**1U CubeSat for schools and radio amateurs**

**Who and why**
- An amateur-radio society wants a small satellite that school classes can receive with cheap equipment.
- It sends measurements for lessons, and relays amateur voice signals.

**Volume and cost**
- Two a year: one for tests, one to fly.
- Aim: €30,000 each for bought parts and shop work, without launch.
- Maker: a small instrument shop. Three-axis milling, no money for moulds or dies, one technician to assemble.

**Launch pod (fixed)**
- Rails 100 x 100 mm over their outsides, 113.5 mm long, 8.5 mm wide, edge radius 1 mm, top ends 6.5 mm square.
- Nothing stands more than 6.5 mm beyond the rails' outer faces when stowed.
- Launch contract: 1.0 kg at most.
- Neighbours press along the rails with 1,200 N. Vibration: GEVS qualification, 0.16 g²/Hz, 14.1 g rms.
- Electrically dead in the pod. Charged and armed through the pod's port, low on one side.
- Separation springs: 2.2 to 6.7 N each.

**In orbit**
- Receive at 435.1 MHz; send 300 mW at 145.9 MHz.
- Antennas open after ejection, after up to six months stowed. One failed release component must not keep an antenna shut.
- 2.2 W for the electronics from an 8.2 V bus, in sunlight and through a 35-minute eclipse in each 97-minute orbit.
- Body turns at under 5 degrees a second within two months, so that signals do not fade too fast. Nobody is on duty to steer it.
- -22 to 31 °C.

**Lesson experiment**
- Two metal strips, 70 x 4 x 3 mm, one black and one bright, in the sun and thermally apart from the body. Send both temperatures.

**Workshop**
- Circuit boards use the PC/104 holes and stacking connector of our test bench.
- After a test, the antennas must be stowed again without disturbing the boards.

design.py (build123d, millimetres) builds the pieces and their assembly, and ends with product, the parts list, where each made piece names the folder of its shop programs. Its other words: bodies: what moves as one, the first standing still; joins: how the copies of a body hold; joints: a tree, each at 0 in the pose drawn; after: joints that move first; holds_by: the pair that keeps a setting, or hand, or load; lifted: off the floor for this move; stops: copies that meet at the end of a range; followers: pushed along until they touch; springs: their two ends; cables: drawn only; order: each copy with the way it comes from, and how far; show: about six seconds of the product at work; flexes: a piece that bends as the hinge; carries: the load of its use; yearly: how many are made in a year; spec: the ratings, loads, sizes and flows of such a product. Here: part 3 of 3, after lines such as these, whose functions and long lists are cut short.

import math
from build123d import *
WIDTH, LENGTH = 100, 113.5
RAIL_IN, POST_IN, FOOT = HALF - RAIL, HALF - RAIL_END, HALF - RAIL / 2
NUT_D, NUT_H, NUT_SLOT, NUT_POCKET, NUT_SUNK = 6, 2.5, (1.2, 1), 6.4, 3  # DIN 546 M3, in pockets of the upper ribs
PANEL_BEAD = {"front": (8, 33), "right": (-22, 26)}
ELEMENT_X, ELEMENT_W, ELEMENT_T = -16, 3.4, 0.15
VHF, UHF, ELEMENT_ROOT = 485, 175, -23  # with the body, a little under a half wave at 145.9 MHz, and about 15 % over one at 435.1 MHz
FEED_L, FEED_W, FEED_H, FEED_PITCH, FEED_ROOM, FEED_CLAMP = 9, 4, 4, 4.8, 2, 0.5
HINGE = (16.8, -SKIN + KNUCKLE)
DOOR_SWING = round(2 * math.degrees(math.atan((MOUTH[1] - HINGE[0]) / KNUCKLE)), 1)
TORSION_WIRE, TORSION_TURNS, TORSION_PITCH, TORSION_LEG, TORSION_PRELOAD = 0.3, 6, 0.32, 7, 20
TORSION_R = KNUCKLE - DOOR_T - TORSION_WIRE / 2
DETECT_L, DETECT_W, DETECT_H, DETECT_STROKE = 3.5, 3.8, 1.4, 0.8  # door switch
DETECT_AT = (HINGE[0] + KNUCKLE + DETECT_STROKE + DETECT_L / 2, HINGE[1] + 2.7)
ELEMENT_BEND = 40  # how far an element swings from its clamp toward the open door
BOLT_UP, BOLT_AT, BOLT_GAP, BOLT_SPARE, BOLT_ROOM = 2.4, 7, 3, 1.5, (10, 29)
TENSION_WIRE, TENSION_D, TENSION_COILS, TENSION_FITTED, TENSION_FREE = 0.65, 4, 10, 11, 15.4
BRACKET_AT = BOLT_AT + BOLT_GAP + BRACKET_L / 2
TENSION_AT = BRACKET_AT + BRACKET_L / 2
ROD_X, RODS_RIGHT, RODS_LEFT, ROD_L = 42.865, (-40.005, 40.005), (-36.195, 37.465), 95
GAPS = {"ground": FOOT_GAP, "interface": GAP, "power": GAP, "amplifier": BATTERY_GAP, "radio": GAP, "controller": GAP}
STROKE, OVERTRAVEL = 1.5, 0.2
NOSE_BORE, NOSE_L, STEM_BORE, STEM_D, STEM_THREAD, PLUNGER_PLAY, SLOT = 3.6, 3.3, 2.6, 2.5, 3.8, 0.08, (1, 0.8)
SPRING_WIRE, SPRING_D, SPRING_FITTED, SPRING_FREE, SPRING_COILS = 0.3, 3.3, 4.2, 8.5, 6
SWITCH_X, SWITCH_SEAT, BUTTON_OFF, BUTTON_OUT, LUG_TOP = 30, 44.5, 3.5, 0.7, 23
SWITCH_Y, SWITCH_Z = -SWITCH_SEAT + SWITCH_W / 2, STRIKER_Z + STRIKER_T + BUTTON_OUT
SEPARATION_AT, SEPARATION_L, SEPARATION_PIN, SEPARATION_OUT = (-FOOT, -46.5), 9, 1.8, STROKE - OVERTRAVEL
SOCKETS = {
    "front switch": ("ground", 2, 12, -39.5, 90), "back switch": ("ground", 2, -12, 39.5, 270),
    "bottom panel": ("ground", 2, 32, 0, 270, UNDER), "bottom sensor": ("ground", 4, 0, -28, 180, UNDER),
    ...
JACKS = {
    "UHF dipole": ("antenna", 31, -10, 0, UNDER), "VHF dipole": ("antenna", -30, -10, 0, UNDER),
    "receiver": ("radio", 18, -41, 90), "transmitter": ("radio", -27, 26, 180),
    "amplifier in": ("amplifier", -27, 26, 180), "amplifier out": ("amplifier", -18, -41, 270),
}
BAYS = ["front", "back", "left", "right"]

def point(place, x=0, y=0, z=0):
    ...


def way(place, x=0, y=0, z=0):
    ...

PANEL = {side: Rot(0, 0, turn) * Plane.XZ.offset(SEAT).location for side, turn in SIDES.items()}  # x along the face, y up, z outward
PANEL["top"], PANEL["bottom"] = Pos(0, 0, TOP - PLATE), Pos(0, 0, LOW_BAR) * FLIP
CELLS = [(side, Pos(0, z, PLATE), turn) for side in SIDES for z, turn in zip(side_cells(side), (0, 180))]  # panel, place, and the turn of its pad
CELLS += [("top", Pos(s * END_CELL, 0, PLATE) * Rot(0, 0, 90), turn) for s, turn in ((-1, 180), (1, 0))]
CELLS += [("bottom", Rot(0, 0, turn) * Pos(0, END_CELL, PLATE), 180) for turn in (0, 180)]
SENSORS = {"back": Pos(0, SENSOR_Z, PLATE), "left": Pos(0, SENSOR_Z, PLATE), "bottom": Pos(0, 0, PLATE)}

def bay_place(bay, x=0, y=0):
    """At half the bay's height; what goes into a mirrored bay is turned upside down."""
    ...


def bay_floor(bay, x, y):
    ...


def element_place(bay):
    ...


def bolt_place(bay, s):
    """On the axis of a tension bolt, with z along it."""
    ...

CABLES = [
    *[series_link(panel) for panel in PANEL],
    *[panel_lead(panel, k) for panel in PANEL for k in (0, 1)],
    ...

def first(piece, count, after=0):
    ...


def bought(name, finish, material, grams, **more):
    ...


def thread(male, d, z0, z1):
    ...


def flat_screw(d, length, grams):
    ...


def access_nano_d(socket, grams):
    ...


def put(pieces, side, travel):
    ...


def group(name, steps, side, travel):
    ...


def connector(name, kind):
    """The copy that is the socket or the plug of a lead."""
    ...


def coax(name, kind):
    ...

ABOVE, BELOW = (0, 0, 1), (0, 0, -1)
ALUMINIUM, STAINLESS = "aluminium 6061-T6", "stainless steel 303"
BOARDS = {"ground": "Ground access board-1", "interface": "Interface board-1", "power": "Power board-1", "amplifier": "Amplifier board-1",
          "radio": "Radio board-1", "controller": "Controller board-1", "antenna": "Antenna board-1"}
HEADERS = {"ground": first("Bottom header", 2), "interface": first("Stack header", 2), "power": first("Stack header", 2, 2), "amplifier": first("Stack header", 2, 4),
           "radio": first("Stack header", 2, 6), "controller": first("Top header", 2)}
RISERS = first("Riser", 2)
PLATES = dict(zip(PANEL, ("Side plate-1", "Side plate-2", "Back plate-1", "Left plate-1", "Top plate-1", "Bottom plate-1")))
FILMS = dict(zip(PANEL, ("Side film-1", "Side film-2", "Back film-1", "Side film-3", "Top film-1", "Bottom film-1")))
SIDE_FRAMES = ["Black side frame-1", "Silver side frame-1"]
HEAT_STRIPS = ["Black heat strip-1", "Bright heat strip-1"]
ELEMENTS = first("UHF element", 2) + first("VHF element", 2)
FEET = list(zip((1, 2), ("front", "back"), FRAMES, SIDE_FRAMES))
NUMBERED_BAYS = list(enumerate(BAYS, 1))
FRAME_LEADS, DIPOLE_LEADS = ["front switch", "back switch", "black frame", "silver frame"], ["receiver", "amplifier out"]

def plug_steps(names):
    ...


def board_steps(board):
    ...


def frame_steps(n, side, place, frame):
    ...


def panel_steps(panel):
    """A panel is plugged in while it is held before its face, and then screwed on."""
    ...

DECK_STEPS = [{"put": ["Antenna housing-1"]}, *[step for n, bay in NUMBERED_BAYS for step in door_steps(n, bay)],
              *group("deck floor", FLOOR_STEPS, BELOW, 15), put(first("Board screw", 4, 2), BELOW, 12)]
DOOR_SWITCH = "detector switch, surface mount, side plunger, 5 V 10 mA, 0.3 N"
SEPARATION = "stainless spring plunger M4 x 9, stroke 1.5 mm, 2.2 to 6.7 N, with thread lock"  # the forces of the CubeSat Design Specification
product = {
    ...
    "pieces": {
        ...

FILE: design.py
        "Door switch button": bought(DOOR_SWITCH, "white plastic", "acetal (POM)", 0.01),
        "Burn resistor": bought("axial metal-film resistor 0204 with steel-cored leads, 12 ohm, 2.5 W for 5 s", "#5b8fc7 paint", "ceramic", 0.1),
        "Separation plunger": bought(SEPARATION, "stainless steel", STAINLESS, 0.7, threads=thread(True, 4, 0, SEPARATION_L)),
        "Separation pin": bought(SEPARATION, "stainless steel", STAINLESS, 0.07),
        "Stack header": bought("PC/104 stack-through header 2 x 26, 2.54 mm, gold, 10 mm tails, 3 A a pin", "black plastic", "PBT-GF30", 7),
        "Riser": bought("PC/104 elevated socket 2 x 26, 2.54 mm, gold, 11 mm body, 4.9 mm tails, 3 A a pin", "black plastic", "PBT-GF30", 7.5),
        "Bottom header": bought("PC/104 socket header 2 x 26, 2.54 mm, gold, solder tails, 3 A a pin", "black plastic", "PBT-GF30", 5.5),
        "Top header": bought("PC/104 pin header 2 x 26, 2.54 mm, gold, 10 mm pins, 3 A a pin", "black plastic", "PBT-GF30", 3.5),
        "Deck socket": bought("socket header 2 x 5, 2.54 mm, gold, 7.4 mm body, 3 A a pin", "black plastic", "PBT-GF30", 0.9),
        "Deck header": bought("low-profile pin header 2 x 5, 2.54 mm, gold, 1.5 mm body, 6 mm pins, 3 A a pin", "black plastic", "PBT-GF30", 0.5),
        "Arming socket": access_nano_d("arming", 0.5),
        "Charging socket": access_nano_d("charging", 0.7),
        "Arming plug": bought("nano-D shorting plug, single row, 9 way, keyed shell, with pull eye", "#2f8f46 anodised", ALUMINIUM, 0.4),
        **{f"Socket {ways} way": bought(f"Molex PicoBlade 53261 socket, {ways} way, 1 A", "#e8e0c8 plastic", "PA6", 0.05 * ways) for ways in (2, 4)},
        **{f"Plug {ways} way": bought(f"Molex PicoBlade 51021 keyed plug, {ways} way, 1 A", "white plastic", "PA6", 0.03 * ways) for ways in (2, 4)},
        "Coax jack": bought("MMCX jack, surface mount, 50 ohm", "gold", "brass C360", 0.3),
        "Coax plug": bought("MMCX right-angle plug, 50 ohm", "gold", "brass C360", 0.6),
        "Panel screw": flat_screw(2, 5, 0.14),
        "Deck screw": flat_screw(2, 12, 0.3),
        "Rib screw": flat_screw(2.5, 8, 0.33),
        "Door screw": flat_screw(1.6, 3, 0.06),
        "Stack nut": bought("DIN 546 M3 slotted round nut, A2 stainless, with thread lock", "stainless steel", "stainless steel 304", 0.35, threads=thread(False, 3, 0, NUT_H)),
        **{name: {"bought": size + ", thread lock", "finish": "stainless steel", "material": "stainless steel 304"} for name, size in {
            "Element screw": "ISO7045 M1.6x4", "Feed screw": "ISO7045 M1.6x4", "Release screw": "ISO7045 M1.6x4", "Guide screw": "ISO7045 M1.6x5", "Arming screw": "ISO7045 M1.6x6",
            "Board screw": "ISO7045 M2x4", "Tension nut": "ISO4032 M2", "Lock nut": "ISO4035 M2",
            "Switch screw": "ISO7045 M2x8", "Clamp screw": "ISO7045 M2.5x8", "Stack rod": f"ROD M3x{ROD_L}"}.items()},
    },
    "bodies": {
        "body": SIDE_FRAMES,
        **{f"{bay} door": [f"Antenna door-{n}", f"Door latch-{n}", *first("Door screw", 2, 2 * n - 2), f"Hinge sleeve-{n}"] for n, bay in NUMBERED_BAYS},
        **{f"{bay} element": [ELEMENTS[n - 1]] for n, bay in NUMBERED_BAYS},
        **{f"{bay} tensioner": [f"Tension bolt-{n}", f"Tension nut-{n}", f"Lock nut-{n}"] for n, bay in NUMBERED_BAYS},
        **{f"{bay} door button": [f"Door switch button-{n}"] for n, bay in NUMBERED_BAYS},
        **{f"{side} plunger": [f"Switch plunger-{n}", f"Striker-{n}"] for n, side, place, rails in FEET},
        **{f"{side} switch button": [f"Deployment switch button-{n}"] for n, side, place, rails in FEET},
        **{f"{side} separation pin": [f"Separation pin-{n}"] for n, side, place, rails in FEET},
    },
    "joins": [
        *[[soldered, BOARDS[board], "solder"] for board, pair in HEADERS.items() for soldered in pair],
        *[[riser, soldered, "press"] for riser, soldered in zip(RISERS, HEADERS["power"])],
        *[[connector(name, "Socket"), BOARDS[at[0]], "solder"] for name, at in SOCKETS.items()],
        *[[connector(name, "Plug"), connector(name, "Socket"), "press"] for name in SOCKETS],
        *[[coax(name, "jack"), BOARDS[at[0]], "solder"] for name, at in JACKS.items()],
        *[[coax(name, "plug"), coax(name, "jack"), "press"] for name in JACKS],
        ["Arming socket-1", BOARDS["ground"], "solder"], ["Charging socket-1", BOARDS["ground"], "solder"],
        ["Deck socket-1", BOARDS["controller"], "solder"], ["Deck header-1", BOARDS["antenna"], "solder"],
        *[[can, BOARDS[board], "solder"] for can, board in zip(first("Screening can", 3), ("radio", "radio", "amplifier"))],
        *[["Battery cushion-1", other, "glue"] for other in (BOARDS["power"], *first("Battery cell", 2))],  # silicone adhesive
        *[[over, cell, "glue"] for over in (*first("Battery clamp", 2), "Battery heater-1") for cell in first("Battery cell", 2)],
        *[[tab, BOARDS["power"], "solder"] for tab in first("Battery tab", 4)],
        ["Magnet-1", "Magnet holder-1", "glue"], ["Cable bush-1", "Lower left rib-1", "glue"], ["Cable bush-2", "Silver side frame-1", "glue"],
        *[[post, BOARDS["interface"], "solder"] for post in first("Rod holder", 4)],
        *[[f"Hysteresis rod-{(n + 1) // 2}", f"Rod holder-{n}", "glue"] for n in (1, 2, 3, 4)],
        *[[switch, BOARDS["antenna"], "solder"] for switch in first("Door switch", 4)],
        *[[resistor, BOARDS["antenna"], "solder"] for resistor in first("Burn resistor", 8)],
        *[[saddle, BOARDS["antenna"], "glue"] for saddle in first("Resistor saddle", 4)],
        *[[pin, host, "glue"] for pin in first("Hinge pin", 4) for host in ("Antenna housing-1", BOARDS["antenna"])],  # epoxy
        *[[FILMS[panel], PLATES[panel], "glue"] for panel in PANEL],
        *[[f"Cell pad-{n}", PLATES[seat[0]], "glue"] for n, seat in enumerate(CELLS, 1)],
        *[[f"Solar cell-{n}", f"Cell pad-{n}", "glue"] for n in range(1, len(CELLS) + 1)],  # flexible silicone adhesive
        *[[f"Sensor board-{n}", PLATES[panel], "glue"] for n, panel in enumerate(SENSORS, 1)],
        *[[f"Strip mount-{n}", other, "glue"] for n in (1, 2, 3, 4) for other in (PLATES["back"], HEAT_STRIPS[n > 2])],
        *[[f"Thermistor-{n}", host, "glue"] for n, host in enumerate(SIDE_FRAMES + HEAT_STRIPS + [PLATES[panel] for panel in PANEL_BEAD], 1)],
    ],
    "joints": [
        *[{"name": f"{bay} door", "type": "hinge", "on": "body", "moves": f"{bay} door", "at": point(bay_place(bay, *HINGE)), "axis": way(bay_place(bay), z=1),
           "range": [0, DOOR_SWING], "holds_by": "load"} for bay in BAYS],
        *[{"name": f"{bay} tensioner", "type": "slide", "on": "body", "moves": f"{bay} tensioner", "at": point(bolt_place(bay, BRACKET_AT)), "axis": way(bolt_place(bay, 0), z=1),
           "range": [-BOLT_SPARE, BOLT_GAP], "holds_by": "load"} for bay in BAYS],
        *[{"name": f"{bay} element", "type": "hinge", "on": "body", "moves": f"{bay} element", "at": point(element_place(bay), FEED_L, 0, ELEMENT_T / 2), "axis": way(bay_place(bay), z=1),
           "range": [0, ELEMENT_BEND], "after": {f"{bay} door": DOOR_SWING}, "flexes": ELEMENTS[n - 1]} for n, bay in NUMBERED_BAYS],
        *[{"name": f"{bay} door switch", "type": "slide", "on": "body", "moves": f"{bay} door button", "at": point(bay_floor(bay, *DETECT_AT), z=DETECT_H / 2),
           "axis": way(bay_place(bay), x=-1), "range": [0, DETECT_STROKE]} for bay in BAYS],
        *[{"name": f"{side} plunger", "type": "slide", "on": "body", "moves": f"{side} plunger", "at": point(place, FOOT, -FOOT, NOSE_L), "axis": BELOW,
           "range": [-OVERTRAVEL, STROKE], "lifted": True} for n, side, place, rails in FEET],
        *[{"name": f"{side} deployment switch", "type": "slide", "on": "body", "moves": f"{side} switch button", "at": point(place, SWITCH_X + BUTTON_OFF, SWITCH_Y, SWITCH_Z),
           "axis": BELOW, "range": [-OVERTRAVEL, STROKE]} for n, side, place, rails in FEET],
        *[{"name": f"{side} separation", "type": "slide", "on": "body", "moves": f"{side} separation pin", "at": point(place, *SEPARATION_AT, NOSE_L), "axis": BELOW,
           "range": [-OVERTRAVEL, SEPARATION_OUT], "lifted": True} for n, side, place, rails in FEET],
    ],
    "stops": [
        *[{"joint": f"{bay} door", "at": 0, "between": [f"Door latch-{n}", "Antenna housing-1"]} for n, bay in NUMBERED_BAYS],
        *[{"joint": f"{bay} door", "at": DOOR_SWING, "between": [f"Antenna door-{n}", "Antenna housing-1"]} for n, bay in NUMBERED_BAYS],
        *[{"joint": f"{bay} tensioner", "at": at, "between": [f"Tension bolt-{n}", f"{stop}-{n}"]}
          for n, bay in NUMBERED_BAYS for at, stop in ((-BOLT_SPARE, "Thread post"), (BOLT_GAP, "Tension bracket"))],
        *[{"joint": f"{side} plunger", "at": at, "between": [f"Striker-{n}", rails]} for n, side, place, rails in FEET for at in (-OVERTRAVEL, STROKE)],
    ],
    "followers": [
        *[{"joint": f"{bay} door switch", "between": [f"Door switch button-{n}", f"Antenna door-{n}"], "toward": 1} for n, bay in NUMBERED_BAYS],
        *[{"joint": f"{side} deployment switch", "between": [f"Deployment switch button-{n}", f"Striker-{n}"], "toward": 1} for n, side, place, rails in FEET],
    ],
    "springs": [
        *[{"copy": f"Door spring-{n}", "from": ["body", point(bay_place(bay, *HINGE), TORSION_LEG, -TORSION_R, TORSION_TURNS * TORSION_PITCH / 2)],
           "to": [f"{bay} door", point(bay_place(bay, *HINGE), -TORSION_LEG, -TORSION_R, -TORSION_TURNS * TORSION_PITCH / 2)]} for n, bay in NUMBERED_BAYS],
        *[{"copy": f"Thread spring-{n}", "from": ["body", point(bolt_place(bay, TENSION_AT))], "to": [f"{bay} tensioner", point(bolt_place(bay, TENSION_AT + TENSION_FITTED))]}
          for n, bay in NUMBERED_BAYS],
        *[{"copy": f"Plunger spring-{n}", "from": ["body", point(place, FOOT, -FOOT, NOSE_L + SPRING_FITTED)], "to": [f"{side} plunger", point(place, FOOT, -FOOT, NOSE_L)]}
          for n, side, place, rails in FEET],
    ],
    "cables": CABLES,
    "carries": [{"on": SIDE_FRAMES, "newtons": 1200}],  # along the rails: the other satellites in the pod, at launch
    "order": [
        {"put": ["Lower right rib-1", "Lower left rib-1"]},
        put(first("Stack rod", 4), ABOVE, 15),
        *[step for board in GAPS for step in board_steps(board)],
        put(first("Top spacer", 4), ABOVE, 15), put(["Upper right rib-1", "Upper left rib-1"], ABOVE, 15),
        *[step for foot in FEET for step in frame_steps(*foot)],
        put(first("Stack nut", 4), ABOVE, 15),
        *plug_steps(FRAME_LEADS),
        *group("antenna deck", DECK_STEPS, ABOVE, 30), put(first("Deck screw", 4), ABOVE, 20),
        *[{"put": [coax(name, "plug")], "path": [[0, 0, 2.6], [0, -15, 0]]} for name in DIPOLE_LEADS],
        # For flight, and after each test, the elements are coiled in through their doors and the threads tied, with only the top panel off
        *[step for panel in ("left", "right", "back", "bottom", "front", "top") for step in panel_steps(panel)],
        put("Arming plug-1", (0, 1, 0), 15), put(first("Arming screw", 2), (0, 1, 0), 15),
    ],
    "show": [
        {"move": {f"{side} {what}": out for side in ("front", "back") for what, out in (("plunger", STROKE), ("separation", SEPARATION_OUT))}, "seconds": 0.8},
        *[{"move": {f"{bay} {what}": to for bay in pair for what, to in (("tensioner", BOLT_GAP), ("door", DOOR_SWING))}, "seconds": 0.8} for pair in (BAYS[2:], BAYS[:2])],
        {"move": {f"{bay} element": ELEMENT_BEND for bay in BAYS}, "seconds": 1.8},
        {"move": {f"{bay} element": 0 for bay in BAYS}, "seconds": 1.8},
    ],
    "spec": {"grams": 985, "size": [2 * (VHF - ELEMENT_ROOT), 2 * (UHF - ELEMENT_ROOT), LENGTH], "volts": 8.2, "watts": 2.2, "celsius": [-22, 31], "hot": {"Battery heater-1": 25},
             "use": "vehicle", "g2_per_hz": 0.16},
}
